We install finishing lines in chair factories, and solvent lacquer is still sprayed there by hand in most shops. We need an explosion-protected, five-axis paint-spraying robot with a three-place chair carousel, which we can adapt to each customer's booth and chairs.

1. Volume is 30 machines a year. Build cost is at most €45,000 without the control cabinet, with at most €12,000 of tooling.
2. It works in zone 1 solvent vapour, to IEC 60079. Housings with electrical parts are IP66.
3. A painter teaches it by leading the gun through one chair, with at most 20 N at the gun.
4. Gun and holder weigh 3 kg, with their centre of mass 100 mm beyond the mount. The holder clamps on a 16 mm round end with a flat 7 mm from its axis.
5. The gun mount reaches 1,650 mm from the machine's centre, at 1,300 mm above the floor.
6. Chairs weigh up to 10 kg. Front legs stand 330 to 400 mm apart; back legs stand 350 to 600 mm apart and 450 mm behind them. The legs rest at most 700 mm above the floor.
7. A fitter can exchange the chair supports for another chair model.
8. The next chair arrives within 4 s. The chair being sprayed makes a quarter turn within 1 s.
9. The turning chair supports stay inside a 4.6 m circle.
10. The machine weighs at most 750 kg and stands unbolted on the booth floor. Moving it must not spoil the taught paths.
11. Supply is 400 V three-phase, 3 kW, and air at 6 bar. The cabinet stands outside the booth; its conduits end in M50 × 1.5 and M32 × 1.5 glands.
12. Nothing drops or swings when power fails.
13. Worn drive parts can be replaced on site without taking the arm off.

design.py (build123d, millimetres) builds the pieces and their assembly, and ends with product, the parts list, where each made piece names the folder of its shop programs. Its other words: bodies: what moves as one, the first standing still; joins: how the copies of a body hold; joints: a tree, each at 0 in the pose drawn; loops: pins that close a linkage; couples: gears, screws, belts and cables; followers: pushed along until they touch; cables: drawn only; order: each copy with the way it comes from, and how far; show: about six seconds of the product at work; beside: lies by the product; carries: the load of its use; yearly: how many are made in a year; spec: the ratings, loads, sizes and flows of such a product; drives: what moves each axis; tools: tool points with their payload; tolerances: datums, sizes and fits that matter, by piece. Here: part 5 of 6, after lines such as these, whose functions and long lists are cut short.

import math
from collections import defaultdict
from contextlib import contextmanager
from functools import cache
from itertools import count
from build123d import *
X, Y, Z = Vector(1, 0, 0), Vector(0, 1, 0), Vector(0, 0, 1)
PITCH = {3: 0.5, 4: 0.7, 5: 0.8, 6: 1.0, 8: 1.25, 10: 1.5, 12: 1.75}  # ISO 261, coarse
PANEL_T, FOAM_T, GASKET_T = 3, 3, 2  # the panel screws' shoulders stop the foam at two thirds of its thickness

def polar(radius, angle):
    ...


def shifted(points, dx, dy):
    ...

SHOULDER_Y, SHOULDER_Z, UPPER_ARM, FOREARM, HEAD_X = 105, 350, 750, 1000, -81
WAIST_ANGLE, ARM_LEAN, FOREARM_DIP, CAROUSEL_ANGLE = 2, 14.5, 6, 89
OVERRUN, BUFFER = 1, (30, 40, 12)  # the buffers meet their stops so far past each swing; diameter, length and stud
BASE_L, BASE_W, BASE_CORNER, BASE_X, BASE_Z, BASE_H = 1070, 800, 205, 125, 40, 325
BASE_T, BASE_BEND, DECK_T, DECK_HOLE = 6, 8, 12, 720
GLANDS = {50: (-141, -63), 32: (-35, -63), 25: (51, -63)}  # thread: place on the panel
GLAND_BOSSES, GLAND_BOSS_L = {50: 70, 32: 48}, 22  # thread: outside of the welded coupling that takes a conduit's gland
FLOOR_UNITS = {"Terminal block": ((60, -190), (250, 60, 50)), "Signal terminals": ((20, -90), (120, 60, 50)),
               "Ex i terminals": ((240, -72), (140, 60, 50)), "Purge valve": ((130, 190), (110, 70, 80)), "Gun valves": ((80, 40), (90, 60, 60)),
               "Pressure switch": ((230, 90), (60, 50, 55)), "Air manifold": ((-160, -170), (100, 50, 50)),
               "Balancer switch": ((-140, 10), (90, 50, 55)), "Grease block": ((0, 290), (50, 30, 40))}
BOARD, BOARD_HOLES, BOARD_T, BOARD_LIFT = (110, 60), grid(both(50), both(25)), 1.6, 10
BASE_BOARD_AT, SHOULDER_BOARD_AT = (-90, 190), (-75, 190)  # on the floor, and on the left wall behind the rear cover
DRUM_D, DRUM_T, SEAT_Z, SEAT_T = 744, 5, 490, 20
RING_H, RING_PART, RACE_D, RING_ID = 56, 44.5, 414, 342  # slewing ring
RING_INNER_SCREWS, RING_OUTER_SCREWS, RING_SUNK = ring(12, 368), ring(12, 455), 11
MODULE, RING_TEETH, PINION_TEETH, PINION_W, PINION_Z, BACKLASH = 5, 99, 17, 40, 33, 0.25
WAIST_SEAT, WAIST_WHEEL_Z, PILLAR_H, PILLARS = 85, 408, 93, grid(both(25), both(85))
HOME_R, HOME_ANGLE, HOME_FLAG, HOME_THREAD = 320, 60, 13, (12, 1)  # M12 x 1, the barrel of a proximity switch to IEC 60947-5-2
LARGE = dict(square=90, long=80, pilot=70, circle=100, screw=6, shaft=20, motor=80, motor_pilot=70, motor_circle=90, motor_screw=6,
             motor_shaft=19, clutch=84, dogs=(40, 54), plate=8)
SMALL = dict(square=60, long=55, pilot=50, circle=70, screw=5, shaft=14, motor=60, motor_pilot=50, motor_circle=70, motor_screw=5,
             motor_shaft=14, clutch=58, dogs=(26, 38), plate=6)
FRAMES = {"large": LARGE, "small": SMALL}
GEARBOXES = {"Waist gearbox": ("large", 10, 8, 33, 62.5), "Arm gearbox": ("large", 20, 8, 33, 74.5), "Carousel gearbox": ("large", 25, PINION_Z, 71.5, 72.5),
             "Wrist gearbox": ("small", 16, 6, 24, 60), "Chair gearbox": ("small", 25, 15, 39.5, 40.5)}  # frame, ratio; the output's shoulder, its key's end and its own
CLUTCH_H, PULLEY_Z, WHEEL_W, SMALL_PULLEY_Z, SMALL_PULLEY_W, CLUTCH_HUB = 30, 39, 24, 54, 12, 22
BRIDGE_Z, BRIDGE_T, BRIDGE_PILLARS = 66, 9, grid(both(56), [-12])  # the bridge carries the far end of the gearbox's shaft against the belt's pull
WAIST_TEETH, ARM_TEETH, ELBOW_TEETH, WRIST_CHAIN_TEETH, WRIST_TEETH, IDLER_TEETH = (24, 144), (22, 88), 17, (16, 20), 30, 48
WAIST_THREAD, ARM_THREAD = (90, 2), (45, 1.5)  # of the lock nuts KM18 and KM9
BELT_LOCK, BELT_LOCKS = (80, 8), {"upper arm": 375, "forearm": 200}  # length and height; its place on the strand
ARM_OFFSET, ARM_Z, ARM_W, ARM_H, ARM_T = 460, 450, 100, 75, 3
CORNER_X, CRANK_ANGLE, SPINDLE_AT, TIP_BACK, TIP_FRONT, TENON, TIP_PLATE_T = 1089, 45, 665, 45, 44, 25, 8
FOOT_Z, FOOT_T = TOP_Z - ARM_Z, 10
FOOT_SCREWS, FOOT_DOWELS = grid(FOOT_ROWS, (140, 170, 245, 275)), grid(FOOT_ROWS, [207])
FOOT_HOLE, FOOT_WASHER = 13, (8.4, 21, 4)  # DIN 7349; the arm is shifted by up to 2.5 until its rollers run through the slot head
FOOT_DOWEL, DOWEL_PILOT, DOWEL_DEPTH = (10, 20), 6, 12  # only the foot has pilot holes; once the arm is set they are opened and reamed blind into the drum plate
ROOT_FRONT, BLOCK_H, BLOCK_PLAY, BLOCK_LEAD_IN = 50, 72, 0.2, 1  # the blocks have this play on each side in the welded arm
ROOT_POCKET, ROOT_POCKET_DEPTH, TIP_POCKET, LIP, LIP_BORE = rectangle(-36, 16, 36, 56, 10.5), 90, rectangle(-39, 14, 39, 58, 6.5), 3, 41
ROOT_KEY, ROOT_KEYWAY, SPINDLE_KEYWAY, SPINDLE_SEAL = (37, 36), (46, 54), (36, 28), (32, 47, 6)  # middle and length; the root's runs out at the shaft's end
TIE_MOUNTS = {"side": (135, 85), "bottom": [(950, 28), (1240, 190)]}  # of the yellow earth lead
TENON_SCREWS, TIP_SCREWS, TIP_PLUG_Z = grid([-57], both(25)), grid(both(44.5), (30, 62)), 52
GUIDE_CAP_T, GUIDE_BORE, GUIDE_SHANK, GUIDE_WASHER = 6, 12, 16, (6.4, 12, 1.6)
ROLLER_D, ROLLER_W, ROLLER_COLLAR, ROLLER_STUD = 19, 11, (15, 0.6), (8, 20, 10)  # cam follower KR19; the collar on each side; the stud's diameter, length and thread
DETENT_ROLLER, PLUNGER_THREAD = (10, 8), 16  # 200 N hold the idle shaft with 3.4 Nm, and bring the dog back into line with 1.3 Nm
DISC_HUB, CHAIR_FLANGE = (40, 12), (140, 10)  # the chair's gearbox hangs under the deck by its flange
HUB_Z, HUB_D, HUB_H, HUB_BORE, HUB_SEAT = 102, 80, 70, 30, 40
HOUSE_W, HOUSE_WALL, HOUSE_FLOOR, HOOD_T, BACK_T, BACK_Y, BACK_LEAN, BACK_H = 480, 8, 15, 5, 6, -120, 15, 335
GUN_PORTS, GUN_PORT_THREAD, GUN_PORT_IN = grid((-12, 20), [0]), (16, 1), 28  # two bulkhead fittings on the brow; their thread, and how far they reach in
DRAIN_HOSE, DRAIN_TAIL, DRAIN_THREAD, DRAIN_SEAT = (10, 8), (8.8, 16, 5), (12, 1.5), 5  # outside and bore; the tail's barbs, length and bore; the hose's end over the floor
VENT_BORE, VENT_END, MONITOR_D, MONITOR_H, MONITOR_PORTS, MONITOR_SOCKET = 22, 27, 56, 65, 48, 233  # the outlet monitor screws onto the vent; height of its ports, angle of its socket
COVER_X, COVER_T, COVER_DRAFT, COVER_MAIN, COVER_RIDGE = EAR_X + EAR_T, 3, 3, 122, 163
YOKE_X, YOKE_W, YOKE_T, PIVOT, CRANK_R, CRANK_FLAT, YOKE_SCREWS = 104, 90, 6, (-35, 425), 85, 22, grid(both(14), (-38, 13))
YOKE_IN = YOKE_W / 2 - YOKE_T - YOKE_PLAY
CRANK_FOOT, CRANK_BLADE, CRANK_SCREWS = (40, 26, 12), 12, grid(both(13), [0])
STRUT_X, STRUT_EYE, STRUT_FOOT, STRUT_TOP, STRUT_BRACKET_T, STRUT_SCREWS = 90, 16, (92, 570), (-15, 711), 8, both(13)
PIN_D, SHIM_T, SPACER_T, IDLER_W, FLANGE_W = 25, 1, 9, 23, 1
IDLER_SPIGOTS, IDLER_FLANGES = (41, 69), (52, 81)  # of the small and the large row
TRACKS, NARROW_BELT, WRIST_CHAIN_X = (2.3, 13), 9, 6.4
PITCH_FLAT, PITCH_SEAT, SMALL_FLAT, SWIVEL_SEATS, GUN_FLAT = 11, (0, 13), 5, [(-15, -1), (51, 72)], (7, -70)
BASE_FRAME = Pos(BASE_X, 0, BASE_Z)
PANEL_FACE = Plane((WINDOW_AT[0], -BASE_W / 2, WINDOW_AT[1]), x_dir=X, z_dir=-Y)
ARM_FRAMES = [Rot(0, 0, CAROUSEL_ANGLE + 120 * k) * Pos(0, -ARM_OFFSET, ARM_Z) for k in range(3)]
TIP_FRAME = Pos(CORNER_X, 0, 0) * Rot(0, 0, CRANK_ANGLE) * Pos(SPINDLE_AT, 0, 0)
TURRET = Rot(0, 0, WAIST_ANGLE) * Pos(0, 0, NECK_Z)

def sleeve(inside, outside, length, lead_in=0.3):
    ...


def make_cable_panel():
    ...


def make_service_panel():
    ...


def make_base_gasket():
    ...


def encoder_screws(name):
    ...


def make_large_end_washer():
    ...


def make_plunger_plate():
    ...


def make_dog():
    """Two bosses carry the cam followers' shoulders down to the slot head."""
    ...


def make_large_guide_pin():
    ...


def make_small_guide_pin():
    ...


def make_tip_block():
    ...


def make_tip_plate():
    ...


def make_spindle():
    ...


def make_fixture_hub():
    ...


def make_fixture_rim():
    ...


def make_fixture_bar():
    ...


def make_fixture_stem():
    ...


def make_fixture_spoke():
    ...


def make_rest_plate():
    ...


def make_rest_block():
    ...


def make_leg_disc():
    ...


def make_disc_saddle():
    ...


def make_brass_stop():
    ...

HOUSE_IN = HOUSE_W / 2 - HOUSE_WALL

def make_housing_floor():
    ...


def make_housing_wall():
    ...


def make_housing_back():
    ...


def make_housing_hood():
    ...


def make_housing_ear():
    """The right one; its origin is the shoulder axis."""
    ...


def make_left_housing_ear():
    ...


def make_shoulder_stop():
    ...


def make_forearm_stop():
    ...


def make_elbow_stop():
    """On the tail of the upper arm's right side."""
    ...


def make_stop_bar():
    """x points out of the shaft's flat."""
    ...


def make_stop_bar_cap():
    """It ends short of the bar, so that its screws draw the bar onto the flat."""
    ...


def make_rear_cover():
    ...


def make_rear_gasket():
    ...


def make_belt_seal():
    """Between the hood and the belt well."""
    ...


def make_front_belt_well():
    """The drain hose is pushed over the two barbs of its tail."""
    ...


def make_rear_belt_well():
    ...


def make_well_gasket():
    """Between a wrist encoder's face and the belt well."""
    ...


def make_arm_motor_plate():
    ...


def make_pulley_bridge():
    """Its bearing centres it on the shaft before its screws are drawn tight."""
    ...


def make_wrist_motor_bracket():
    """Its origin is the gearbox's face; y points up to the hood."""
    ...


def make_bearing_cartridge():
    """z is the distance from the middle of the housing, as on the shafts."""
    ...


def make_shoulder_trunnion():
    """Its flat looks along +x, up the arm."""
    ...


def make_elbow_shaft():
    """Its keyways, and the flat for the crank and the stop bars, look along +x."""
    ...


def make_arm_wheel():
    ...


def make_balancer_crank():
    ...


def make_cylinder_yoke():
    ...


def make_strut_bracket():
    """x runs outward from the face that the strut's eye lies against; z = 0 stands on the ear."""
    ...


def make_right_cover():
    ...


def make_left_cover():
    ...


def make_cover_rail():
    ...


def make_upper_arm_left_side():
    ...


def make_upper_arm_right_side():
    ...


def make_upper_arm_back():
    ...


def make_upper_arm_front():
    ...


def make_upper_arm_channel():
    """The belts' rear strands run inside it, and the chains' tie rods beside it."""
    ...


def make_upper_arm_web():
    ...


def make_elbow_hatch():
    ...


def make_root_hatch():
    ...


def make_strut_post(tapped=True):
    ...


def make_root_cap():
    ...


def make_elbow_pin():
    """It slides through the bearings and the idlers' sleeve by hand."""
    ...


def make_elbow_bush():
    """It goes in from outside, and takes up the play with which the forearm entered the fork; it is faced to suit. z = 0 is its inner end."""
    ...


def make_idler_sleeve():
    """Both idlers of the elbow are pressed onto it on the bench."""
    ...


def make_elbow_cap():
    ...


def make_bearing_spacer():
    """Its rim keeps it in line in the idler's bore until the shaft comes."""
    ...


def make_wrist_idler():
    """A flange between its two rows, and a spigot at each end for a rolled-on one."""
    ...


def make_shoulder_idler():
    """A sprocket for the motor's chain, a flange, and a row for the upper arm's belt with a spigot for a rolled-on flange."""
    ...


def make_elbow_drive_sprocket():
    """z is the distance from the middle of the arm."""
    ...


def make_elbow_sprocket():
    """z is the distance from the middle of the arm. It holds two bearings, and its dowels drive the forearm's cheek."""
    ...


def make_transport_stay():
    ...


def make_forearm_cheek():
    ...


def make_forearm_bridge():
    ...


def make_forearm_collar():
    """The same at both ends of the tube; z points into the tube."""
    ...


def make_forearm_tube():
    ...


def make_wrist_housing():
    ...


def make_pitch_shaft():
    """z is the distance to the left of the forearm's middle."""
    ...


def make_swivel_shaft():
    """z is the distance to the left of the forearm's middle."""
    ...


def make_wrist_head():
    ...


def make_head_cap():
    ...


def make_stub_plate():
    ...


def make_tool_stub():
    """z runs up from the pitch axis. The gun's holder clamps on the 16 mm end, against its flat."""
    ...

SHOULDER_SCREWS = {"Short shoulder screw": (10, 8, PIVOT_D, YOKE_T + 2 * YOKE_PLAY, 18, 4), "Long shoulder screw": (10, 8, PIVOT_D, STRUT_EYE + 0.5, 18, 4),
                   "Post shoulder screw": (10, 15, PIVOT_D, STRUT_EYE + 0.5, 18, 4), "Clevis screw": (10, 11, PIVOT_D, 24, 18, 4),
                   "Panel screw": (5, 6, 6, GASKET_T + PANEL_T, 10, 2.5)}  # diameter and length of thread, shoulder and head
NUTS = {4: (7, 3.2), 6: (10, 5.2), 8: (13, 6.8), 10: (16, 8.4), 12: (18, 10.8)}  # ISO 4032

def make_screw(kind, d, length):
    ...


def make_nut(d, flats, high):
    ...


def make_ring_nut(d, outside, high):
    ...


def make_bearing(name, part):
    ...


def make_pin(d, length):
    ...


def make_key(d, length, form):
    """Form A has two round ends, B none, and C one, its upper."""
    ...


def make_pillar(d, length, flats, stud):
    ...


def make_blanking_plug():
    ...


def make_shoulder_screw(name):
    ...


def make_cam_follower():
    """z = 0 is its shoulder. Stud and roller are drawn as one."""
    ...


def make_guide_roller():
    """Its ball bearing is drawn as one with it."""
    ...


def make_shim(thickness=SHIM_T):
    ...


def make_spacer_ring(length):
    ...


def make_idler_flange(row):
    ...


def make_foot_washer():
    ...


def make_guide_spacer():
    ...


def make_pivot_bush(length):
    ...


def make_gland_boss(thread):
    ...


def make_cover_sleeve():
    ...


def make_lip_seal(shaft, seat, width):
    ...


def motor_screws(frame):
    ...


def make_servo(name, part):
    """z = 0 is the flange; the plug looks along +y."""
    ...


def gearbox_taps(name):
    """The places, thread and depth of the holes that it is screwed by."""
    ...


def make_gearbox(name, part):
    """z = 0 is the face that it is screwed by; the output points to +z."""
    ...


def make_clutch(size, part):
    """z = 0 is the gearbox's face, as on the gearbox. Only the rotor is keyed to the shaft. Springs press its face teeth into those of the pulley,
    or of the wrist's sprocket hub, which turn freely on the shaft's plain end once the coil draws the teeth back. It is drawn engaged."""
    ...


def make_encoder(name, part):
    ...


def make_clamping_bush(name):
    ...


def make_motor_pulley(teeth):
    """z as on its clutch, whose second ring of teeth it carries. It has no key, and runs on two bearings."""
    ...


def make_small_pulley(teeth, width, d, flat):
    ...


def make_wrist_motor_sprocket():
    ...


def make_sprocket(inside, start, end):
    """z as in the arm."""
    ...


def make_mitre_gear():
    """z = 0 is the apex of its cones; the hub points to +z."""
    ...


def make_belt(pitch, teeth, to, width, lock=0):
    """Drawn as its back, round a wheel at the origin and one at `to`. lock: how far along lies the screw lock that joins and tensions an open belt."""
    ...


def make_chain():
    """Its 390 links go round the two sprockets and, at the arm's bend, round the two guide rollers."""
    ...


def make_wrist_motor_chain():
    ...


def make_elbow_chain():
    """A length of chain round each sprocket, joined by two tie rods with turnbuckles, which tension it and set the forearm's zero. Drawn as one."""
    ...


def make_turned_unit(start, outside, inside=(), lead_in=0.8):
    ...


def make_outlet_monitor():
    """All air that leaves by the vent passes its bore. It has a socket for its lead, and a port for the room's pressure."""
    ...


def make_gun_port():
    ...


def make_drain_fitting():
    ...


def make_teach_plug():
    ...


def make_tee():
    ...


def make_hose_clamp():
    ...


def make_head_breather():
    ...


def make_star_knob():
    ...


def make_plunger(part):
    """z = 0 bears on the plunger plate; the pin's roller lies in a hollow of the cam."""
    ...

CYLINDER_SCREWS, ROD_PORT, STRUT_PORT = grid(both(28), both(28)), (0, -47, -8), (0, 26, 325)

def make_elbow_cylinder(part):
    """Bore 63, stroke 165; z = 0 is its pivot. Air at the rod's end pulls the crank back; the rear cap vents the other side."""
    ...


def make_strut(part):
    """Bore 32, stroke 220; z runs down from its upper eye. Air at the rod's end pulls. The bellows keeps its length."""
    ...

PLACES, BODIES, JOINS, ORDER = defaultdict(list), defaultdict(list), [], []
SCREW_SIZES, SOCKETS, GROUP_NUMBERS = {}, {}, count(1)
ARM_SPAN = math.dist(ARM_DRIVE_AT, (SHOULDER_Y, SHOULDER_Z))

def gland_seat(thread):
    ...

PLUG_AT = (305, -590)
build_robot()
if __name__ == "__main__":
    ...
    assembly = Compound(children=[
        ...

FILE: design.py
        *[at * make_dog() for at in PLACES["Dog"]],  # Dog
        *[at * make_cam_follower() for at in PLACES["Cam follower"]],  # Cam follower
        *[at * make_screw("Button", 6, 8) for at in PLACES["Button screw M6x8"]],  # Button screw M6x8
        *[at * make_plunger_plate() for at in PLACES["Plunger plate"]],  # Plunger plate
        *[at * make_screw("Button", 5, 16) for at in PLACES["Button screw M5x16"]],  # Button screw M5x16
        *[at * make_screw("Button", 5, 12) for at in PLACES["Button screw M5x12"]],  # Button screw M5x12
        *[at * make_plunger("body") for at in PLACES["Plunger body"]],  # Plunger body
        *[at * make_plunger("pin") for at in PLACES["Plunger pin"]],  # Plunger pin
        *[at * make_large_guide_pin() for at in PLACES["Large guide pin"]],  # Large guide pin
        *[at * make_guide_roller() for at in PLACES["Guide roller"]],  # Guide roller
        *[at * make_guide_spacer() for at in PLACES["Guide spacer"]],  # Guide spacer
        *[at * make_screw("Cap", 6, 90) for at in PLACES["Cap screw M6x90"]],  # Cap screw M6x90
        *[at * sleeve(*GUIDE_WASHER, 0) for at in PLACES["Guide washer"]],  # Guide washer
        *[at * make_nut(6, *NUTS[6]) for at in PLACES["Nut M6"]],  # Nut M6
        *[at * make_small_guide_pin() for at in PLACES["Small guide pin"]],  # Small guide pin
        *[at * make_tip_block() for at in PLACES["Tip block"]],  # Tip block
        *[at * make_bearing("6005", "inner") for at in PLACES["Bearing 6005 inner"]],  # Bearing 6005 inner
        *[at * make_bearing("6005", "outer") for at in PLACES["Bearing 6005 outer"]],  # Bearing 6005 outer
        *[at * make_sprocket(25, LIP + 12, BLOCK_H - LIP - 12) for at in PLACES["Spindle sprocket"]],  # Spindle sprocket
        *[at * make_spindle() for at in PLACES["Spindle"]],  # Spindle
        *[at * make_lip_seal(*SPINDLE_SEAL) for at in PLACES["Spindle seal"]],  # Spindle seal
        *[at * make_key(HUB_BORE, 28, "A") for at in PLACES["Key 8x28"]],  # Key 8x28
        *[at * make_chain() for at in PLACES["Chain"]],  # Chain
        *[at * make_tip_plate() for at in PLACES["Tip plate"]],  # Tip plate
        *[at * make_screw("Button", 5, 20) for at in PLACES["Button screw M5x20"]],  # Button screw M5x20
        *[at * make_screw("Cap", 8, 8) for at in PLACES["Cap screw M8x8"]],  # Cap screw M8x8
        *[at * make_fixture_hub() for at in PLACES["Fixture hub"]],  # Fixture hub
        *[at * make_fixture_stem() for at in PLACES["Fixture stem"]],  # Fixture stem
        *[at * make_fixture_bar() for at in PLACES["Fixture bar"]],  # Fixture bar
        *[at * make_fixture_rim() for at in PLACES["Fixture rim"]],  # Fixture rim
        *[at * make_fixture_spoke() for at in PLACES["Fixture spoke"]],  # Fixture spoke
        *[at * make_rest_plate() for at in PLACES["Rest plate"]],  # Rest plate
        *[at * make_rest_block() for at in PLACES["Rest block"]],  # Rest block
        *[at * make_disc_saddle() for at in PLACES["Disc saddle"]],  # Disc saddle
        *[at * make_screw("Cap", 4, 25) for at in PLACES["Cap screw M4x25"]],  # Cap screw M4x25
        *[at * make_leg_disc() for at in PLACES["Leg disc"]],  # Leg disc
        *[at * make_brass_stop() for at in PLACES["Brass stop"]],  # Brass stop
        *[at * make_screw("Cap", 4, 8) for at in PLACES["Cap screw M4x8"]],  # Cap screw M4x8
        *[at * make_star_knob() for at in PLACES["Star knob"]],  # Star knob
        *[at * make_large_end_washer() for at in PLACES["Large end washer"]],  # Large end washer
        *[at * make_foot_washer() for at in PLACES["Foot washer"]],  # Foot washer
        *[at * make_screw("Cap", 8, 30) for at in PLACES["Cap screw M8x30"]],  # Cap screw M8x30
        *[at * make_pin(*FOOT_DOWEL) for at in PLACES["Dowel 10x20"]],  # Dowel 10x20
        *[at * make_housing_floor() for at in PLACES["Housing floor"]],  # Housing floor
        *[at * make_housing_wall() for at in PLACES["Housing wall"]],  # Housing wall
        *[at * make_housing_hood() for at in PLACES["Housing hood"]],  # Housing hood
        *[at * make_housing_back() for at in PLACES["Housing back"]],  # Housing back
        *[at * make_left_housing_ear() for at in PLACES["Left housing ear"]],  # Left housing ear
        *[at * make_shoulder_stop() for at in PLACES["Shoulder stop"]],  # Shoulder stop
        *[at * make_housing_ear() for at in PLACES["Housing ear"]],  # Housing ear
        *[at * make_forearm_stop() for at in PLACES["Forearm stop"]],  # Forearm stop
        *[at * make_belt_seal() for at in PLACES["Belt seal"]],  # Belt seal
        *[at * make_drain_fitting() for at in PLACES["Drain fitting"]],  # Drain fitting
        *[at * make_turned_unit(-30, ((46, 0), (32, VENT_END)), ((0, -10), (VENT_BORE, VENT_END))) for at in PLACES["Purge vent"]],  # Purge vent
        *[at * make_outlet_monitor() for at in PLACES["Outlet monitor"]],  # Outlet monitor
        *[at * make_screw("Cap", 10, 35) for at in PLACES["Cap screw M10x35"]],  # Cap screw M10x35
        *[at * make_blanking_plug() for at in PLACES["Blanking plug"]],  # Blanking plug
        *[at * make_gun_port() for at in PLACES["Gun port"]],  # Gun port
        *[at * make_front_belt_well() for at in PLACES["Front belt well"]],  # Front belt well
        *[at * make_screw("Button", 4, 16) for at in PLACES["Button screw M4x16"]],  # Button screw M4x16
        *[at * make_nut(4, *NUTS[4]) for at in PLACES["Nut M4"]],  # Nut M4
        *[at * make_gearbox("Wrist gearbox", "case") for at in PLACES["Wrist gearbox case"]],  # Wrist gearbox case
        *[at * make_gearbox("Wrist gearbox", "input") for at in PLACES["Wrist gearbox input"]],  # Wrist gearbox input
        *[at * make_gearbox("Wrist gearbox", "output") for at in PLACES["Wrist gearbox output"]],  # Wrist gearbox output
        *[at * make_servo("Wrist servo", "stator") for at in PLACES["Wrist servo stator"]],  # Wrist servo stator
        *[at * make_servo("Wrist servo", "rotor") for at in PLACES["Wrist servo rotor"]],  # Wrist servo rotor
        *[at * make_wrist_motor_bracket() for at in PLACES["Wrist motor bracket"]],  # Wrist motor bracket
        *[at * make_clutch("small", "field") for at in PLACES["Wrist clutch field"]],  # Wrist clutch field
        *[at * make_clutch("small", "rotor") for at in PLACES["Wrist clutch rotor"]],  # Wrist clutch rotor
        *[at * make_clutch("small", "hub") for at in PLACES["Wrist clutch hub"]],  # Wrist clutch hub
        *[at * make_encoder("Wrist encoder", "head") for at in PLACES["Wrist encoder head"]],  # Wrist encoder head
        *[at * make_encoder("Wrist encoder", "ring") for at in PLACES["Wrist encoder ring"]],  # Wrist encoder ring
        *[at * make_screw("Cap", 3, 16) for at in PLACES["Cap screw M3x16"]],  # Cap screw M3x16
        *[at * make_well_gasket() for at in PLACES["Well gasket"]],  # Well gasket
        *[at * make_wrist_motor_sprocket() for at in PLACES["Wrist motor sprocket"]],  # Wrist motor sprocket
        *[at * make_screw("Button", 6, 12) for at in PLACES["Button screw M6x12"]],  # Button screw M6x12
        *[at * make_rear_belt_well() for at in PLACES["Rear belt well"]],  # Rear belt well
        *[at * make_bearing_cartridge() for at in PLACES["Bearing cartridge"]],  # Bearing cartridge
        *[at * make_bearing("7009", "inner") for at in PLACES["Bearing 7009 inner"]],  # Bearing 7009 inner
        *[at * make_bearing("7009", "outer") for at in PLACES["Bearing 7009 outer"]],  # Bearing 7009 outer
        *[at * make_shoulder_trunnion() for at in PLACES["Shoulder trunnion"]],  # Shoulder trunnion
        *[at * make_ring_nut(ARM_THREAD[0], 65, 10) for at in PLACES["Arm lock nut"]],  # Arm lock nut
        *[at * make_screw("Cap", 8, 20) for at in PLACES["Cap screw M8x20"]],  # Cap screw M8x20
        *[at * make_upper_arm_left_side() for at in PLACES["Upper arm left side"]],  # Upper arm left side
        *[at * make_upper_arm_back() for at in PLACES["Upper arm back"]],  # Upper arm back
        *[at * make_upper_arm_front() for at in PLACES["Upper arm front"]],  # Upper arm front
        *[at * make_upper_arm_channel() for at in PLACES["Upper arm channel"]],  # Upper arm channel
        *[at * make_upper_arm_web() for at in PLACES["Upper arm web"]],  # Upper arm web
        *[at * make_upper_arm_right_side() for at in PLACES["Upper arm right side"]],  # Upper arm right side
        *[at * make_strut_post() for at in PLACES["Strut post"]],  # Strut post
        *[at * make_elbow_stop() for at in PLACES["Elbow stop"]],  # Elbow stop
        *[at * make_screw("Flat", 8, 25) for at in PLACES["Flat screw M8x25"]],  # Flat screw M8x25
        *[at * make_root_hatch() for at in PLACES["Root hatch"]],  # Root hatch
        *[at * make_screw("Button", 3, 5) for at in PLACES["Button screw M3x5"]],  # Button screw M3x5
        *[at * make_screw("Flat", 6, 20) for at in PLACES["Flat screw M6x20"]],  # Flat screw M6x20
        *[at * make_elbow_shaft() for at in PLACES["Elbow shaft"]],  # Elbow shaft
        *[at * make_root_cap() for at in PLACES["Root cap"]],  # Root cap
        *[at * make_screw("Flat", 6, 14) for at in PLACES["Flat screw M6x14"]],  # Flat screw M6x14
        *[at * make_shim() for at in PLACES["Shim"]],  # Shim
        *[at * make_key(PIN_D, 20, "B") for at in PLACES["Key 8x20"]],  # Key 8x20
        *[at * make_elbow_drive_sprocket() for at in PLACES["Elbow drive sprocket"]],  # Elbow drive sprocket
        *[at * make_shoulder_idler() for at in PLACES["Shoulder idler"]],  # Shoulder idler
        *[at * make_wrist_idler() for at in PLACES["Wrist idler"]],  # Wrist idler
        *[at * make_idler_flange(0) for at in PLACES["Small idler flange"]],  # Small idler flange
        *[at * make_idler_flange(1) for at in PLACES["Large idler flange"]],  # Large idler flange
        *[at * make_bearing("6805", "inner") for at in PLACES["Bearing 6805 inner"]],  # Bearing 6805 inner
        *[at * make_bearing("6805", "outer") for at in PLACES["Bearing 6805 outer"]],  # Bearing 6805 outer
        *[at * make_bearing_spacer() for at in PLACES["Bearing spacer"]],  # Bearing spacer
        *[at * make_stop_bar_cap() for at in PLACES["Stop bar cap"]],  # Stop bar cap
        *[at * make_stop_bar() for at in PLACES["Stop bar"]],  # Stop bar
        *[at * make_screw("Cap", 8, 50) for at in PLACES["Cap screw M8x50"]],  # Cap screw M8x50
        *[at * make_forearm_tube() for at in PLACES["Forearm tube"]],  # Forearm tube
        *[at * make_forearm_collar() for at in PLACES["Forearm collar"]],  # Forearm collar
        *[at * make_forearm_bridge() for at in PLACES["Forearm bridge"]],  # Forearm bridge
        *[at * make_forearm_cheek() for at in PLACES["Forearm cheek"]],  # Forearm cheek
        *[at * make_screw("Button", 4, 6) for at in PLACES["Button screw M4x6"]],  # Button screw M4x6
        *[at * make_wrist_housing() for at in PLACES["Wrist housing"]],  # Wrist housing
        *[at * make_bearing("6800", "inner") for at in PLACES["Bearing 6800 inner"]],  # Bearing 6800 inner
        *[at * make_bearing("6800", "outer") for at in PLACES["Bearing 6800 outer"]],  # Bearing 6800 outer
        *[at * make_shim(3) for at in PLACES["Thick shim"]],  # Thick shim
        *[at * make_shim(7) for at in PLACES["Wide shim"]],  # Wide shim
        *[at * make_small_pulley(WRIST_TEETH, 12, PIN_D, PITCH_FLAT) for at in PLACES["Pitch pulley"]],  # Pitch pulley
        *[at * make_small_pulley(WRIST_TEETH, 12, 12, SMALL_FLAT) for at in PLACES["Swivel pulley"]],  # Swivel pulley
        *[at * make_pitch_shaft() for at in PLACES["Pitch shaft"]],  # Pitch shaft
        *[at * make_bearing("6801", "inner") for at in PLACES["Bearing 6801 inner"]],  # Bearing 6801 inner
        *[at * make_bearing("6801", "outer") for at in PLACES["Bearing 6801 outer"]],  # Bearing 6801 outer
        *[at * make_wrist_head() for at in PLACES["Wrist head"]],  # Wrist head
        *[at * make_screw("Cap", 4, 12) for at in PLACES["Cap screw M4x12"]],  # Cap screw M4x12
        *[at * make_swivel_shaft() for at in PLACES["Swivel shaft"]],  # Swivel shaft
        *[at * make_mitre_gear() for at in PLACES["Mitre gear"]],  # Mitre gear
        *[at * make_bearing("6001", "inner") for at in PLACES["Bearing 6001 inner"]],  # Bearing 6001 inner
        *[at * make_bearing("6001", "outer") for at in PLACES["Bearing 6001 outer"]],  # Bearing 6001 outer
        *[at * make_tool_stub() for at in PLACES["Tool stub"]],  # Tool stub
        *[at * make_screw("Button", 8, 12) for at in PLACES["Button screw M8x12"]],  # Button screw M8x12
        *[at * make_stub_plate() for at in PLACES["Stub plate"]],  # Stub plate
        *[at * make_screw("Button", 3, 8) for at in PLACES["Button screw M3x8"]],  # Button screw M3x8
        *[at * make_head_cap() for at in PLACES["Head cap"]],  # Head cap
        *[at * make_screw("Flat", 3, 12) for at in PLACES["Flat screw M3x12"]],  # Flat screw M3x12
        *[at * make_head_breather() for at in PLACES["Head breather"]],  # Head breather
        *[at * make_screw("Set", 6, 20) for at in PLACES["Set screw M6x20"]],  # Set screw M6x20
        *[at * make_screw("Cap", 5, 50) for at in PLACES["Cap screw M5x50"]],  # Cap screw M5x50
        *[at * make_elbow_sprocket() for at in PLACES["Elbow sprocket"]],  # Elbow sprocket
        *[at * make_bearing("6804", "inner") for at in PLACES["Bearing 6804 inner"]],  # Bearing 6804 inner
        *[at * make_bearing("6804", "outer") for at in PLACES["Bearing 6804 outer"]],  # Bearing 6804 outer
        *[at * make_spacer_ring(8) for at in PLACES["Spacer ring 8"]],  # Spacer ring 8
        *[at * make_pin(5, 16) for at in PLACES["Dowel 5x16"]],  # Dowel 5x16
        *[at * make_idler_sleeve() for at in PLACES["Idler sleeve"]],  # Idler sleeve
        *[at * make_elbow_pin() for at in PLACES["Elbow pin"]],  # Elbow pin
        *[at * make_elbow_bush() for at in PLACES["Elbow bush"]],  # Elbow bush
        *[at * make_elbow_cap() for at in PLACES["Elbow cap"]],  # Elbow cap
        *[at * make_screw("Flat", 8, 25) for at in PLACES["Painted screw M8x25"]],  # Painted screw M8x25
        *[at * make_belt(5, (WRIST_TEETH, WRIST_TEETH), (FOREARM, 0), NARROW_BELT, BELT_LOCKS["forearm"]) for at in PLACES["Forearm belt"]],  # Forearm belt
        *[at * make_belt(5, (IDLER_TEETH, IDLER_TEETH), (0, UPPER_ARM), NARROW_BELT, BELT_LOCKS["upper arm"]) for at in PLACES["Upper arm belt"]],  # Upper arm belt
        *[at * make_elbow_chain() for at in PLACES["Elbow chain"]],  # Elbow chain
        *[at * make_wrist_motor_chain() for at in PLACES["Wrist motor chain"]],  # Wrist motor chain
        *[at * make_encoder("Arm encoder", "head") for at in PLACES["Arm encoder head"]],  # Arm encoder head
        *[at * make_encoder("Arm encoder", "ring") for at in PLACES["Arm encoder ring"]],  # Arm encoder ring
        *[at * make_screw("Cap", 4, 35) for at in PLACES["Cap screw M4x35"]],  # Cap screw M4x35
        *[at * make_arm_wheel() for at in PLACES["Arm wheel"]],  # Arm wheel
        *[at * make_clamping_bush("arm") for at in PLACES["Arm clamping bush"]],  # Arm clamping bush
        *[at * make_gearbox("Arm gearbox", "case") for at in PLACES["Arm gearbox case"]],  # Arm gearbox case
        *[at * make_gearbox("Arm gearbox", "input") for at in PLACES["Arm gearbox input"]],  # Arm gearbox input
        *[at * make_gearbox("Arm gearbox", "output") for at in PLACES["Arm gearbox output"]],  # Arm gearbox output
        *[at * make_arm_motor_plate() for at in PLACES["Arm motor plate"]],  # Arm motor plate
        *[at * make_motor_pulley(ARM_TEETH[0]) for at in PLACES["Motor pulley 22"]],  # Motor pulley 22
        *[at * make_pillar(8, BRIDGE_Z - LARGE["plate"], 17, 8) for at in PLACES["Bridge pillar"]],  # Bridge pillar
        *[at * make_screw("Cap", 8, 16) for at in PLACES["Cap screw M8x16"]],  # Cap screw M8x16
        *[at * make_belt(8, ARM_TEETH[::-1], (ARM_SPAN, 0), 21) for at in PLACES["Arm belt"]],  # Arm belt
        *[at * make_spacer_ring(3) for at in PLACES["Spacer ring 3"]],  # Spacer ring 3
        *[at * make_pulley_bridge() for at in PLACES["Pulley bridge"]],  # Pulley bridge
        *[at * make_screw("Button", 8, 25) for at in PLACES["Button screw M8x25"]],  # Button screw M8x25
        *[at * make_elbow_hatch() for at in PLACES["Elbow hatch"]],  # Elbow hatch
        *[at * make_tee() for at in PLACES["Air tee"]],  # Air tee
        *[at * make_hose_clamp() for at in PLACES["Hose clamp"]],  # Hose clamp
        *[at * make_screw("Button", 4, 8) for at in PLACES["Button screw M4x8"]],  # Button screw M4x8
        *[at * make_cylinder_yoke() for at in PLACES["Cylinder yoke"]],  # Cylinder yoke
        *[at * make_pivot_bush(YOKE_T) for at in PLACES["Pivot bush 6"]],  # Pivot bush 6
        *[at * make_nut(8, *NUTS[8]) for at in PLACES["Nut M8"]],  # Nut M8
        *[at * make_elbow_cylinder("barrel") for at in PLACES["Elbow cylinder barrel"]],  # Elbow cylinder barrel
        *[at * make_elbow_cylinder("rod") for at in PLACES["Elbow cylinder rod"]],  # Elbow cylinder rod
        *[at * make_elbow_cylinder("cap") for at in PLACES["Elbow cylinder cap"]],  # Elbow cylinder cap
        *[at * make_screw("Cap", 6, 35) for at in PLACES["Cap screw M6x35"]],  # Cap screw M6x35
        *[at * make_balancer_crank() for at in PLACES["Balancer crank"]],  # Balancer crank
        *[at * make_pivot_bush(CRANK_BLADE) for at in PLACES["Pivot bush 12"]],  # Pivot bush 12
        *[at * make_shoulder_screw("Clevis screw") for at in PLACES["Clevis screw"]],  # Clevis screw
        *[at * make_nut(10, *NUTS[10]) for at in PLACES["Nut M10"]],  # Nut M10
        *[at * make_shoulder_screw("Short shoulder screw") for at in PLACES["Short shoulder screw"]],  # Short shoulder screw
        *[at * make_strut("barrel") for at in PLACES["Strut barrel"]],  # Strut barrel
        *[at * make_strut("rod") for at in PLACES["Strut rod"]],  # Strut rod
        *[at * make_strut("bellows") for at in PLACES["Strut bellows"]],  # Strut bellows
        *[at * make_pivot_bush(STRUT_EYE) for at in PLACES["Pivot bush 16"]],  # Pivot bush 16
        *[at * make_strut_bracket() for at in PLACES["Strut bracket"]],  # Strut bracket
        *[at * make_shoulder_screw("Long shoulder screw") for at in PLACES["Long shoulder screw"]],  # Long shoulder screw
        *[at * make_shoulder_screw("Post shoulder screw") for at in PLACES["Post shoulder screw"]],  # Post shoulder screw
        *[at * make_transport_stay() for at in PLACES["Transport stay"]],  # Transport stay
        *[at * make_turned_unit(-8, ((16, 0), (22, 6), (19, 16)), ((11, 16),)) for at in PLACES["Wall gland"]],  # Wall gland
        *[at * make_pillar(6, COVER_X + COVER_RIDGE - COVER_T - HOUSE_W / 2, 13, 8) for at in PLACES["Cover pillar"]],  # Cover pillar
        *[at * make_right_cover() for at in PLACES["Right cover"]],  # Right cover
        *[at * make_cover_rail() for at in PLACES["Cover rail"]],  # Cover rail
        *[at * make_screw("Button", 4, 12) for at in PLACES["Button screw M4x12"]],  # Button screw M4x12
        *[at * make_cover_sleeve() for at in PLACES["Cover sleeve"]],  # Cover sleeve
        *[at * make_screw("Button", 5, 25) for at in PLACES["Button screw M5x25"]],  # Button screw M5x25
        *[at * make_left_cover() for at in PLACES["Left cover"]],  # Left cover
        *[at * make_rear_gasket() for at in PLACES["Rear gasket"]],  # Rear gasket
        *[at * make_rear_cover() for at in PLACES["Rear cover"]],  # Rear cover
        *[at * make_turned_unit(0, ((8, 1.5), (12, 11), (6, 16)), (), 0.3) for at in PLACES["Weld stud"]],  # Weld stud
        *[at * make_shoulder_screw("Panel screw") for at in PLACES["Panel screw"]],  # Panel screw
        *[at * make_base_gasket() for at in PLACES["Base gasket"]],  # Base gasket
        *[at * make_service_panel() for at in PLACES["Service panel"]],  # Service panel
        *[at * make_screw("Button", 6, 10) for at in PLACES["Button screw M6x10"]],  # Button screw M6x10
        *[at * make_cable_panel() for at in PLACES["Cable panel"]],  # Cable panel
        *[at * make_turned_unit(-14, ((50, 0), (68, 12), (64, 30)), ((0, 10), (52.5, 30))) for at in PLACES["Conduit gland"]],  # Conduit gland
        *[at * make_gland_boss(50) for at in PLACES["Gland boss M50"]],  # Gland boss M50
        *[at * make_gland_boss(32) for at in PLACES["Gland boss M32"]],  # Gland boss M32
        *[at * make_turned_unit(-14, ((32, 0), (46, 10), (43, 28)), ((0, 10), (32.5, 28))) for at in PLACES["Hose gland"]],  # Hose gland
        *[at * make_turned_unit(-14, ((25, 0), (34, 6), (28, 40)), ((0, 28), (11, 40))) for at in PLACES["Teach socket"]],  # Teach socket
        *[at * make_nut(25, 32, 6) for at in PLACES["Gland nut M25"]],  # Gland nut M25
        *[at * make_teach_plug() for at in PLACES["Teach plug"]],  # Teach plug
    ])

GREEN, BLACK, RUBBER, ZINC, BRIGHT = "#46ad2c paint", "black paint", "black rubber", "zinc steel", "aluminium"
STEEL, SHAFT_STEEL, SHEET_ALLOY, BILLET = "mild steel S235", "alloy steel 42CrMo4", "aluminium 5052-H32", "aluminium 6061-T6"
MADE = {
    (STEEL, GREEN): ["Base floor", "Base rear wall", "Base front wall", "Base deck", "Foot lug", "Fixed drum", "Drum flange", "Cable panel", "Service panel",
                     "Seat plate", "Drum plate", "Drum skirt", "Drum riser", "Arm bottom", "Arm top", "Arm outer side", "Arm inner side", "Arm hump",
                     "Bracket cheek", "Bracket roof", "Bracket sole", "Bracket foot", "Plunger plate", "Housing floor", "Housing wall", "Housing hood",
                     "Housing back", "Housing ear", "Left housing ear", "Shoulder stop", "Forearm stop", "Rear cover", "Elbow hatch", "Root hatch"],
    ("structural steel S355", GREEN): ["Column", "Column cap", "Waist shaft"],
    (STEEL, ZINC): ["Waist motor plate", "Arm motor plate", "Wrist motor bracket", "Strut bracket", "Transport stay", "Stop block", "Elbow stop"],
    ("structural steel S355", ZINC): ["Stop bar", "Stop bar cap"],
    (STEEL, "blackened steel"): ["Cylinder yoke"],
    ("steel C45", ZINC): ["Small end washer", "Large end washer", "Drive disc"],
    ("steel C45", "blackened steel"): ["Dog", "Large guide pin", "Small guide pin", "Elbow drive sprocket", "Elbow sprocket", "Bearing spacer", "Idler sleeve", "Elbow bush",
                                       "Balancer crank", "Shoulder idler"],
    (SHAFT_STEEL, "blackened steel"): ["Carousel pinion", "Slot head", "Detent cam", "Shoulder trunnion", "Elbow shaft", "Root shaft", "Elbow pin", "Pitch shaft", "Swivel shaft"],  # bought tempered
    ("stainless steel 303", "stainless steel"): ["Spindle", "Tool stub"],
    ("stainless steel 304", "stainless steel"): ["Earth track"],
    (SHEET_ALLOY, GREEN): ["Upper arm left side", "Upper arm right side", "Upper arm back", "Upper arm front", "Upper arm channel", "Upper arm web",
                           "Forearm cheek", "Forearm bridge", "Stub plate"],
    (BILLET, GREEN): ["Strut post", "Root cap", "Elbow cap", "Forearm collar", "Forearm tube", "Wrist housing", "Wrist head", "Head cap", "Bearing cartridge"],
    (BILLET, BLACK): ["Root block", "Tip block", "Tip plate"],
    (BILLET, BRIGHT): ["Waist wheel", "Arm wheel", "Wrist idler", "Pulley bridge", "Fixture hub", "Fixture bar", "Rest block", "Leg disc", "Disc saddle"],
    (SHEET_ALLOY, BRIGHT): ["Fixture rim", "Fixture stem", "Fixture spoke", "Rest plate"],
    ("brass C360", "brass"): ["Brass stop"],
    ("foam", RUBBER): ["Base gasket", "Rear gasket", "Well gasket"],  # closed cells
    ("rubber NBR", RUBBER): ["Belt seal"],
    ("ABS", "black plastic"): ["Left cover", "Right cover", "Cover rail"],  # antistatic grade
    ("PA12", "black plastic"): ["Front belt well", "Rear belt well"],  # sintered, and sealed by dipping
    ("FR4", "green plastic"): ["Clutch board"],
}


def male(d, start, end, pitch=None):
    return {"male": True, "d": d, "pitch": pitch or PITCH[d], "from": [0, 0, start], "to": [0, 0, end]}


def female(d, start, end, pitch=None, points=((0, 0),), plane=Plane.XY):
    return [{"male": False, "d": d, "pitch": pitch or PITCH[d], "from": list(plane.from_local_coords((*p, start))), "to": list(plane.from_local_coords((*p, end)))} for p in points]


def bought(name, grams, finish=ZINC, threads=None, material="steel"):
    return {"bought": name, "grams": grams, "finish": finish, "material": material, **({"threads": threads} if threads else {})}


def gearbox_pieces(name):
    size, ratio, *_, end = GEARBOXES[name]
    frame, share = FRAMES[size], 1 if size == "large" else 0.33
    (points, d, depth), flanged = gearbox_taps(name), name == "Chair gearbox"
    title = f"low-backlash planetary gearbox {frame['square']}, {ratio}:1, output in tapered roller bearings" + f", flange {CHAIR_FLANGE[0]}" * flanged
    taps = female(d, 0, -depth, points=points) + female(frame["motor_screw"], -frame["long"], 14 - frame["long"], points=motor_screws(frame))
    return {f"{name} case": bought(title, round(2400 * share) + 320 * flanged, "dark grey paint", taps), f"{name} input": bought(title, round(95 * share ** 0.5)),
            f"{name} output": bought(title, 900 if size == "large" else 200, threads=female(6, end, end - 16))}


def pair(title, **parts):
    return {name.replace("_", " "): bought(title, *entry) for name, entry in parts.items()}


def pillar(d, length, stud, grams):
    return bought(f"hexagon spacer M{d} x {length:g}", grams, threads=[male(d, 0, -stud), *female(d, length, length - min(2.5 * d, length - 2))])


STANDARDS = {"Cap": "ISO4762", "Button": "ISO7380", "Flat": "ISO10642", "Painted": "ISO10642", "Set": "ISO4026"}
BOUGHT = {
    **{name: {"bought": f"{STANDARDS[kind]} M{d}x{length}", **({"finish": GREEN} if kind == "Painted" else {"finish": ZINC})} for name, (kind, d, length) in SCREW_SIZES.items()},
    **{f"Bearing {name} {part}": {"bought": f"BEARING {name}"} for name in ("6001", "6005", "6204", "6800", "6801", "6804", "6805") for part in ("inner", "outer")},
    **pair("ball bearing 6904, sealed, 20 x 37 x 9", Bearing_6904_inner=(13,), Bearing_6904_outer=(24,)),

    **pair("angular contact ball bearing 7009, sealed, 45 x 75 x 16", Bearing_7009_inner=(90,), Bearing_7009_outer=(150,)),
    **pair("tapered roller bearing 32018 X, 90 x 140 x 32", Bearing_32018_inner=(800,), Bearing_32018_outer=(950,)),
    **pair(f"four-point slewing ring, race 414, outer gear module 5, 99 teeth, cut for {BACKLASH:g} backlash, sealed, with grease port", Slewing_ring_inner=(13500,), Slewing_ring_outer=(17500, ZINC, female(12, RING_H, RING_H - 26, points=RING_OUTER_SCREWS))),
    **pair("servo motor 400 V 750 W, 2.4 Nm, 3000 rpm, with 24 V brake and resolver", Arm_servo_stator=(2600, BLACK), Arm_servo_rotor=(800,)),
    **pair("servo motor 400 V 1000 W, 3.2 Nm, 3000 rpm, with 24 V brake and resolver", Carousel_servo_stator=(3200, BLACK), Carousel_servo_rotor=(1000,)),
    **pair("servo motor 400 V 200 W, 0.64 Nm, 3000 rpm, with 24 V brake and resolver", Wrist_servo_stator=(900, BLACK), Wrist_servo_rotor=(300,)),
    **pair("servo motor 400 V 400 W, 1.27 Nm, 3000 rpm, with 24 V brake and multi-turn absolute feedback", Chair_servo_stator=(1350, BLACK), Chair_servo_rotor=(400,)),
    **{piece: entry for name in GEARBOXES for piece, entry in gearbox_pieces(name).items()},
    **pair("spring-applied tooth clutch, 100 Nm, opened by 24 V 24 W, coil encapsulated Ex m and potted to IP66, with IP66 plug", Arm_clutch_field=(800,), Arm_clutch_rotor=(550,)),
    **pair("spring-applied tooth clutch, 20 Nm, opened by 24 V 12 W, with sprocket hub", Wrist_clutch_rotor=(120,), Wrist_clutch_hub=(100,),
           Wrist_clutch_field=(330, ZINC, female(3, SMALL["plate"] + CLUTCH_H, SMALL["plate"] + CLUTCH_H - 9, points=encoder_screws("Wrist encoder")))),
    **pair("absolute ring encoder 24 V, 19 bit, bore 85", Waist_encoder_head=(450, "black plastic"), Waist_encoder_ring=(220,)),
    **pair("absolute ring encoder 24 V, 19 bit, bore 40, encapsulated Ex m and potted to IP66, with IP66 plug", Arm_encoder_head=(260, "black plastic"), Arm_encoder_ring=(100,)),
    **pair("multi-turn absolute ring encoder 24 V, 17 bit, bore 22, shaft sealed to IP67", Wrist_encoder_head=(50, "black plastic"), Wrist_encoder_ring=(35,)),
    **pair("gas spring plunger M16 with guided roller, 200 N, stroke 14", Plunger_body=(160, "blackened steel", [male(PLUNGER_THREAD, 0, -15, 1.5)]), Plunger_pin=(30,)),
    **pair("low-friction air cylinder, bore 63, stroke 165, with rod clevis", Elbow_cylinder_rod=(700,),
           Elbow_cylinder_barrel=(1200, BRIGHT, [t for side in (1, -1) for t in female(10, side * YOKE_IN, side * (YOKE_IN - 9), plane=Plane.YZ)]
                                  + female(6, -185, -171, points=CYLINDER_SCREWS))),
    "Elbow cylinder cap": bought("rear cap with silenced vent for air cylinder, bore 63", 450, BLACK, material="aluminium"),
    "Blanking plug": bought("blanking plug M12, flush", 3, GREEN, [male(12, 0, -HOOD_T)]),
    **pair("low-friction air cylinder, bore 32, stroke 220, with eyes, vent, end cushions and bellows", Strut_barrel=(540, "stainless steel"), Strut_rod=(420,), Strut_bellows=(50, RUBBER, None, "rubber")),
    **{f"Pivot bush {length}": bought(f"plain bush 12 x 14 x {length}", round(length / 3), "bronze", material="phosphor bronze") for length in (YOKE_T, CRANK_BLADE, STRUT_EYE)},
    "Cover sleeve": bought("spacer sleeve 6.4 x 9 x 3.2", 1),
    "Guide roller": bought("chain guide roller with two flanges, 12 x 28 x 17.5", 75), "Guide spacer": bought("spacer sleeve 12.2 x 16 x 32", 21),
    **{f"Nut M{d}": {"bought": f"ISO4032 M{d}"} for d in NUTS},
    "Dowel 8x24": {"bought": "ISO2338 8x24"}, "Dowel 10x20": {"bought": "ISO2338 10x20"}, "Dowel 5x16": {"bought": "ISO2338 5x16"},
    "Foot washer": bought("thick washer DIN 7349, 8.4 x 21 x 4", 9), "Guide washer": {"bought": "ISO7089 M6"},
    "Thick shim": bought("shim ring 25 x 28.5 x 3", 3), "Wide shim": bought("spacer ring 25 x 28.5 x 7", 8),
    **{f"Spacer ring {length}": bought(f"spacer ring 20 x 25 x {length}", round(1.4 * length)) for length in (3, 6, 8)},
    "Key 6x14": bought("parallel key 6 x 6 x 14, one end round", 4), "Key 6x36": bought("parallel key 6 x 6 x 36, one end round", 10),
    "Key 8x20": bought("parallel key DIN 6885 B 8 x 7 x 20", 9),
    "Key 8x28": bought("parallel key DIN 6885 A 8 x 7 x 28", 12), "Shim": bought("shim ring 25 x 28.5 x 1", 1),
    "Waist lock nut": bought("lock nut KM18, M90 x 2", 560, threads=female(WAIST_THREAD[0], 0, 16, WAIST_THREAD[1])),
    "Arm lock nut": bought("lock nut KM9, M45 x 1.5", 120, threads=female(ARM_THREAD[0], 0, 10, ARM_THREAD[1])),
    "Waist clamping bush": bought("keyless shaft-hub clamp 85 x 125", 1100), "Arm clamping bush": bought("keyless shaft-hub clamp 40 x 65", 330),
    "Lip seal": bought("radial lip seal 105 x 130 x 10", 70, RUBBER, material="rubber NBR"),
    "Spindle seal": bought("radial lip seal 32 x 47 x 6, solvent-proof", 8, RUBBER, material="rubber FKM"),
    "Drum band": bought("dust band, 720 across", 800, RUBBER, material="rubber NBR"),
    "Levelling foot": bought("levelling foot M12, pad 72", 600, "stainless steel", [male(12, 33, 118)]),
    "Regulator": bought("precision air regulator, 0 to 8 bar, panel thread M30 x 1.5", 300, "black plastic", [male(30, -BASE_T, 20, 1.5)]),
    "Regulator nut": bought("panel nut M30 x 1.5", 15, "black plastic", female(30, 0, 16, 1.5), "PA6"),
    "Gauge": bought("panel pressure gauge 40, 0 to 10 bar", 90, "chrome", [male(40, 0, -20, 1.5)]),
    "Gauge nut": bought("panel nut M40 x 1.5", 20, threads=female(40, 0, 6, 1.5)),
    "Air port": bought("push-in bulkhead fitting M12 for 6 mm hose", 20, "nickel", [male(12, 0, -10)], "brass"),
    "Gun port": bought("push-in bulkhead fitting M16 x 1 for 8 mm hose", 35, "nickel", [male(GUN_PORT_THREAD[0], 0, -GUN_PORT_IN, GUN_PORT_THREAD[1])], "brass"),
    "Drain fitting": bought("push-in fitting M12 x 1.5 for 10 mm hose, with FKM seals", 28, "nickel", [male(DRAIN_THREAD[0], 0, -10, DRAIN_THREAD[1])], "brass"),
    "Air tee": bought("push-in tee for 6 mm hose, with fixing eye", 15, "white plastic", material="PBT"),
    "Head breather": bought("breather elbow M10 with filter", 20, "black plastic", [male(10, 0, -8)], "PBT"),
    "Hose clamp": bought("snap-in clamp for three 8 mm hoses", 20, "black plastic", material="PA6"),
    "Terminal block": bought("two-tier plug-in terminal block 400 V 16 A, 84 ways, with earth rail", 950, "grey plastic", material="PA6"),
    "Signal terminals": bought("two-tier plug-in terminal block 24 V 10 A, 32 ways", 400, "grey plastic", material="PA6"),
    "Ex i terminals": bought("plug-in terminal block 24 V, 24 ways, with cover, for Ex i circuits", 300, "#6fb4e6 plastic", material="PA6"),
    "Purge valve": bought("air purge valve 24 V 0.5 W, 250 l/min, with leakage bypass, Ex i", 1000, BRIGHT, material="aluminium"),
    "Outlet monitor": bought("purge outlet monitor 24 V, M32, with flow switch 200 l/min and differential pressure switch 50 Pa, Ex i", 320, BRIGHT,
                             female(32, 0, VENT_END - HOUSE_FLOOR + 2, 1.5), "aluminium"),
    "Gun valves": bought("block of two 3/2 solenoid air valves 24 V 2 W, G1/4, normally shut, with regulator", 650, BRIGHT, material="aluminium"),
    "Pressure switch": bought("differential pressure switch 24 V, 50 Pa, two contacts, Ex i", 250, "black plastic"),
    "Balancer switch": bought("twin air pressure switch 24 V, 1 to 8 bar", 400, "black plastic"),
    "Purge vent": bought("relief vent M32 with spark barrier, 10 mbar, IP66", 180, "nickel", [male(32, 0, VENT_END, 1.5)], "brass"),
    "Grease block": bought("block with two grease nipples", 170, BRIGHT, material="aluminium"),
    "Grease fitting": bought("push-in grease fitting M8 for 6 mm hose", 10, "nickel", [male(8, 0, 10)], "brass"),
    "Gear nozzle": bought("grease nozzle M12 for open gears, for 6 mm hose", 35, "nickel", [male(12, 0, SEAT_T)], "brass"),
    "Cable sleeve": bought("press-in cable sleeve for a bore of 56, with ties for strain relief", 15, "black plastic", material="PA6"),
    "Tie mount": bought("adhesive cable tie mount 28 x 28, with tie", 3, "white plastic", material="PA6"),
    "Air manifold": bought("air manifold for a 12 mm feed, with check valves and two shut-off outlets", 600, BRIGHT, material="aluminium"),
    "Home switch": bought("inductive proximity switch 24 V, M12 x 1, range 4, Ex m", 60, "nickel", [male(HOME_THREAD[0], 0, SEAT_T + 10, HOME_THREAD[1])]),
    "Earth brush": bought("sprung carbon earthing brush, M12", 70, "brass", [male(12, 0, SEAT_T + 10)], "brass"),
    "Earth stud": bought("earth stud M6 with toothed washer and nuts", 10, "brass", [male(6, 0, -6)], "brass"),
    "Weld stud": bought("weld stud M6 x 16 with toothed washer and nuts", 9),
    "Buffer": bought("stop buffer 30 x 40, 90 Shore A, stud M8", 55, RUBBER, [male(8, 0, -BUFFER[2])], "polyurethane"),
    "Cam follower": bought("cam follower KR19, sealed, 19 x 11, stud M8 x 20", 29, threads=[male(ROLLER_STUD[0], ROLLER_STUD[2] - ROLLER_STUD[1], -ROLLER_STUD[1])]),
    "Star knob": bought("star knob 63, M8 x 26", 70, "black plastic", [male(8, 0, -26)], "PA6"),
    **{name: bought(f"low-head shoulder screw {shank} x {shoulder:g}, M{d} x {thread}", round(0.006 * (d * d * thread + shank ** 2 * shoulder + head ** 2 * high)),
                    threads=[male(d, -shoulder, -shoulder - thread)]) for name, (d, thread, shank, shoulder, head, high) in SHOULDER_SCREWS.items()},
    "Board pillar": pillar(3, BOARD_LIFT, 4, 2), "Motor pillar": pillar(8, PILLAR_H, 14, 170),
    "Bridge pillar": pillar(8, BRIDGE_Z - LARGE["plate"], 8, 105), "Home flag": pillar(5, HOME_FLAG, 7, 15), "Cover pillar": pillar(6, COVER_X + COVER_RIDGE - COVER_T - HOUSE_W / 2, 8, 50),
    "Conduit gland": bought("conduit gland M50 with eight-hole sealing insert, IP66", 110, "black plastic", [male(50, 0, -14, 1.5)], "PA6"),
    "Hose gland": bought("conduit gland M32 with two-hole sealing insert, IP66", 50, "black plastic", [male(32, 0, -14, 1.5)], "PA6"),
    "Teach socket": bought("round socket M25, 12 ways, 24 V, IP66", 70, "nickel", [male(25, 0, -14, 1.5)]),
    "Wall gland": bought("cable gland M16 with two-hole insert, IP66", 20, "nickel", [male(16, 0, -8, 1.5)], "brass"),
    "Gland nut M25": bought("gland lock nut M25 x 1.5", 12, "nickel", female(25, 0, 6, 1.5), "brass"),
    **{f"Gland boss M{d}": bought(f"weld-on half coupling M{d} x 1.5", grams, GREEN, female(d, 0, GLAND_BOSS_L, 1.5), STEEL) for d, grams in zip(GLAND_BOSSES, (330, 180))},
    "Teach plug": bought("hooded plug, 12 ways, 24 V, for the teaching handle", 220, "#2a2a2a paint"),
    **{f"Motor pulley {teeth}": bought(f"flanged timing pulley 8M, {teeth} teeth, bore 37, with the tooth clutch's driven ring", grams) for teeth, grams in ((22, 230), (24, 310))},
    "Wrist motor sprocket": bought("sprocket 05B, 16 teeth, bore 22 with flat", 42),
    "Wrist motor chain": bought("roller chain 05B-1, 4.4 kN, 60 links, with connecting link 10 wide", 90, "blackened steel"),
    "Pitch pulley": bought("flanged timing pulley 5M, 30 teeth, bore 25 with flat", 38, BRIGHT, material="aluminium"),
    "Swivel pulley": bought("flanged timing pulley 5M, 30 teeth, bore 12 with flat", 50, BRIGHT, material="aluminium"),
    **{f"{size} idler flange": bought(f"timing pulley flange {outside} x {inside} x {FLANGE_W}", grams)
       for size, inside, outside, grams in zip(("Small", "Large"), IDLER_SPIGOTS, IDLER_FLANGES, (6, 11))},
    "Mitre gear": bought("hardened mitre gear, module 2, 20 teeth", 100),
    "Root sprocket": bought("sprocket 06B, 19 teeth, bore 20 with keyway", 230), "Spindle sprocket": bought("sprocket 06B, 19 teeth, bore 25 with keyway", 390),
    "Chain": bought("roller chain 06B-1, 9 kN, 390 links, with connecting link", 1500, "blackened steel"),
    "Elbow chain": bought("roller chain ISO 084, 15.6 kN, two lengths with tie rods M8 and turnbuckles", 850, "blackened steel"),
    **{name: bought(f"toothed belt {size}, carbon cord", grams, RUBBER, material="TPU") for name, size, grams in (
        ("Waist belt", "1280-8M x 21", 130), ("Arm belt", "1040-8M x 21", 105),
        ("Upper arm belt", "5M x 9, open, with tensioning lock", 85), ("Forearm belt", "5M x 9, open, with tensioning lock", 100))},
}

# Supply rails and leads. Main switch, breakers, drives, purge controller and safety relay stand in a cabinet of their own, outside the spray booth, and are left out.
# - Purging, Ex px to IEC 60079-2. The purge is proved at the outlet: the monitor on the vent reports the flow that leaves the shoulder housing and the pressure there,
#   and the pressure switch that in the base. The purge controller counts only while 200 l/min leave by the vent and both rooms hold 50 Pa, and starts anew if one fails.
#   After 10 minutes (six times the 330 l) its contactor connects every other line that enters the robot: 400 V, brakes, feedback, all 24 V rails and the bus.
#   The purge valve's bypass then makes up the leakage. When either pressure falls the contactor parts them all, and the robot is purged again before they return.
# - Intrinsically safe circuits, the only ones that are live without pressure: a blue screened cable of their own from the cabinet's barriers, through the small conduit,
#   to the covered Ex i terminals, over 50 mm from all others (IEC 60079-11). Blue screened leads run on to the purge valve (2 ways), the outlet monitor (4, through
#   the waist), the pressure switch (4) and the teaching handle's socket (12): 22 of 24 ways.
# - 400 V, 3 phases, from seven servo drives, each behind its 10 A breaker and with a thermal model of its motor, through the large conduit to the terminal block.
#   One screened hybrid cable (4 x 1 mm2 for 8 A at peak, brake pair, three feedback pairs) runs on to each motor: waist, shoulder, elbow, pitch, swivel, carousel and
#   chair. They take 7 x (3 + 2 + 6) = 77 of its 84 ways, with earths and screens on its rail. The seven brakes' 24 V comes from the drives.
# - One control cable, through the large conduit, brings all that follows to the signal terminals: two clutch boards (6 ways each), home switch (3), balancer switch (4)
#   and gun valves (4), 23 of 32 ways.
# - 24 V, 1 A, to the home switch, the balancer switch and both clutch boards, which pass it through a 0.5 A fuse, with the RS-485 bus, to their encoders.
#   The base's board serves the waist and has three channels to spare; the shoulder's serves the four other axes.
# - 24 V, 0.5 A, from two outputs of the controller, behind the safety relay, to the gun valves: one for the atomising air, one for the air that opens the gun's needle.
#   A stop or a loss of pressure shuts and vents both.
# - 24 V, 5 A, for the clutches alone, from the safety relay through two contacts in series, and a 4 A fuse on each board. A second, monitored output of the relay
#   drives the boards' switches, so that no single fault opens a clutch. Both are on only while the key stands at teaching, the handle's three-position grip is held,
#   no stop is pressed and the balancer switch finds both balancers' pressures. Without current, springs shut the clutches and the motors' brakes hold the arm.
# - The teaching handle's grip and stop button have two channels each, on intrinsically safe inputs of the safety relay. A stop cuts the drives and the clutches' rail,
#   and nothing starts again without a reset.
# - Earth, from the terminal block's rail to a stud in the base, one in the shoulder housing, one on each of the three panels, and a brush on the bare track under the drum.
#   Leads run on from the drum to each carousel arm's tip, and from the housing to the upper arm and the forearm, each under a toothed washer.
#   The bearings of the spindles and the wrist have conductive grease.
# - Air, 6 bar, from a hose-break valve in the cabinet, which shuts at 900 l/min, in a 12 x 9 hose through the small conduit to the manifold; at 650 l/min, 5 m of it
#   leave 5.7 bar. It goes on through a check valve, a regulator and a gauge each to the shoulder's and the elbow's balancers, to the purge valve, to the gun valves,
#   and to two service outlets on the base, for hoses on the floor.
#   From the gun valves two 8 x 6 hoses rise through the waist to the ports on the shoulder housing's brow, above the carousel. The hoses from there to the clamp on the
#   upper arm come with the gun, as does the third, for paint, which hangs from the booth's roof and stays out of the pressurised rooms.
#   The purge air fills the base, rises through the waist shaft and leaves by the monitor and the vent under the shoulder housing.
#   The pressure switch takes the room's pressure from the base's lowest port, and the monitor from a port in the housing's floor.
# - Grease, from two nipples behind the service panel to the slewing ring's balls and to its teeth.
CABLES, WORLD = [], Location()
LEAD, MOTOR_LEAD, HOSE, BLUE_HOSE = (5, "grey rubber"), (9, "orange rubber"), (6, "black rubber"), (6, "blue plastic")
EARTH_LEAD, EX_I_LEAD, MULTICORE, WIDE_HOSE = (4, "yellow plastic"), (5, "blue rubber"), (9, "grey rubber"), (8, "blue plastic")
MOTOR_PLUGS = dict(zip(("waist", "elbow", "pitch", "shoulder", "swivel", "carousel", "chair"), range(-96, 97, 32)))  # along the terminal block
EARTH_RAIL = 118


def via(body, frame, *points):
    return [(body, (frame * Pos(*p)).position) for p in points]


def plugged(name, length):
    """The last run of a lead, into its socket."""
    body, place, way = SOCKETS[name]
    return [(body, place + way * length), (body, place)]


def cable(d, finish, through):
    CABLES.append({"d": d, "finish": finish, "through": [[body, [round(v, 2) for v in place], [round(v, 4) for v in way]] for body, place, way in through]})


def laid(kind, corners):
    """Straight runs, with bends of a little over three diameters at the corners."""
    ways = [(b - a).normalized() for (_, a), (_, b) in zip(corners, corners[1:])]
    through = [(*corners[0], ways[0])]
    for (body, corner), before, after in zip(corners[1:], ways, ways[1:]):
        radius, half = 3.4 * kind[0], math.radians(before.get_angle(after)) / 2
        reach = radius * math.tan(half)
        if reach < 1:
            continue
        crown = corner + (after - before).normalized() * (radius / math.cos(half) - radius)
        through += [(body, corner - before * reach, before), *[(body, crown, (before + after).normalized())] * (half > 0.5), (body, corner + after * reach, after)]
    cable(*kind, [*through, (*corners[-1], ways[-1])])


def hung(kind, points, first, last):
    """A free curve through the points, which leaves and arrives in the given directions."""
    ways = [((b - a).normalized() + (c - b).normalized()).normalized() for (_, a), (_, b), (_, c) in zip(points, points[1:], points[2:])]
    cable(*kind, [(*p, way) for p, way in zip(points, [first, *ways, last])])


def in_base(*points):
    return via("base", WORLD, *points)


def in_turret(*points):
    return via("turret", TURRET, *points)


def from_unit(name, x, y, z):
    """Up from a unit on the base's floor, at x and y from its middle, to the height z."""
    at, size = FLOOR_UNITS[name]
    return in_base(*[(at[0] + x, at[1] + y, high) for high in (BASE_Z + BASE_T + size[2], z)])


def to_board(at, z):
    """Down onto a connector of the base's board from the height z."""
    return in_base(*[(*shifted([at], *BASE_BOARD_AT)[0], high) for high in (z, BASE_Z + BASE_T + BOARD_LIFT + BOARD_T)])


def off_board(at, x):
    """From a connector of the shoulder's board inward to x."""
    return in_turret(*[(inward, *shifted([at], *SHOULDER_BOARD_AT)[0]) for inward in (BOARD_LIFT + BOARD_T - HOUSE_IN, x)])


def up_the_waist(angle, low, high, radius=17):
    """The leads twist in the bore of the waist shaft."""
    x, y = polar(radius, angle)
    return via("base", Rot(0, 0, WAIST_ANGLE), (x, y, low)) + in_turret((x, y, high))


def gland(thread):
    return (BASE_FRAME * PANEL_FACE.location * Pos(0, 0, GASKET_T) * gland_seat(thread)).position


def lay_outside():
    large, small, teach = (gland(thread) for thread in GLANDS)
    laid((50, RUBBER), in_base(large - Y * 14, large - Y * 123, large + (10, -193, -124)))
    laid((31, RUBBER), in_base(small - Y * 14, small - Y * 83, small + (-38, -183, -124), small + (-73, -253, -124)))
    coil = [(215 + 165 * math.sin(a), -585 + 165 * math.cos(a), 5 + 11 * turn + rise * (1 + math.cos(a + 0.9)) / 2)
            for turn, rise in enumerate((0, 70, 150)) for a in (math.radians(60 + 60 * k) for k in range(6))]
    hung((10, RUBBER), in_base(teach - Y * 30, teach + (15, -80, -8), (290, -500, 70), *coil[1:], (PLUG_AT[0] - 10, PLUG_AT[1] + 50, 165), (*PLUG_AT, 96)), -Y, -Z)
    (x, z), (first, second) = TIE_MOUNTS["side"], TIE_MOUNTS["bottom"]
    front = TIP_FRONT + TIP_PLATE_T + 5
    for frame in ARM_FRAMES:
        mounts = via("carousel", frame, (x, ARM_W / 2 + 4.5, z), (*first, -4.5), (*second, -4.5))
        start = via("carousel", frame, (FOOT_SCREWS[4][0] + 8, FOOT_SCREWS[4][1] - 4, FOOT_Z + FOOT_T + FOOT_WASHER[2] + 2.5), (100, 95, 145), (128, 64, 122))
        sag = via("carousel", frame, (142, 56, 2), (260, 52, -14), (560, 45, -28), (800, 32, -14))
        tip = via("carousel", frame * TIP_FRAME, (-200, 15, -12), (-20, 0, -12), (front - 8, 0, -14), (front + 3, 0, 8), (front, 0, TIP_PLUG_Z - 7))
        hung(EARTH_LEAD, [*start, mounts[0], *sag, mounts[1], *via("carousel", frame, (1090, 55, -8)), mounts[2], *tip], (start[1][1] - start[0][1]).normalized(), Z)
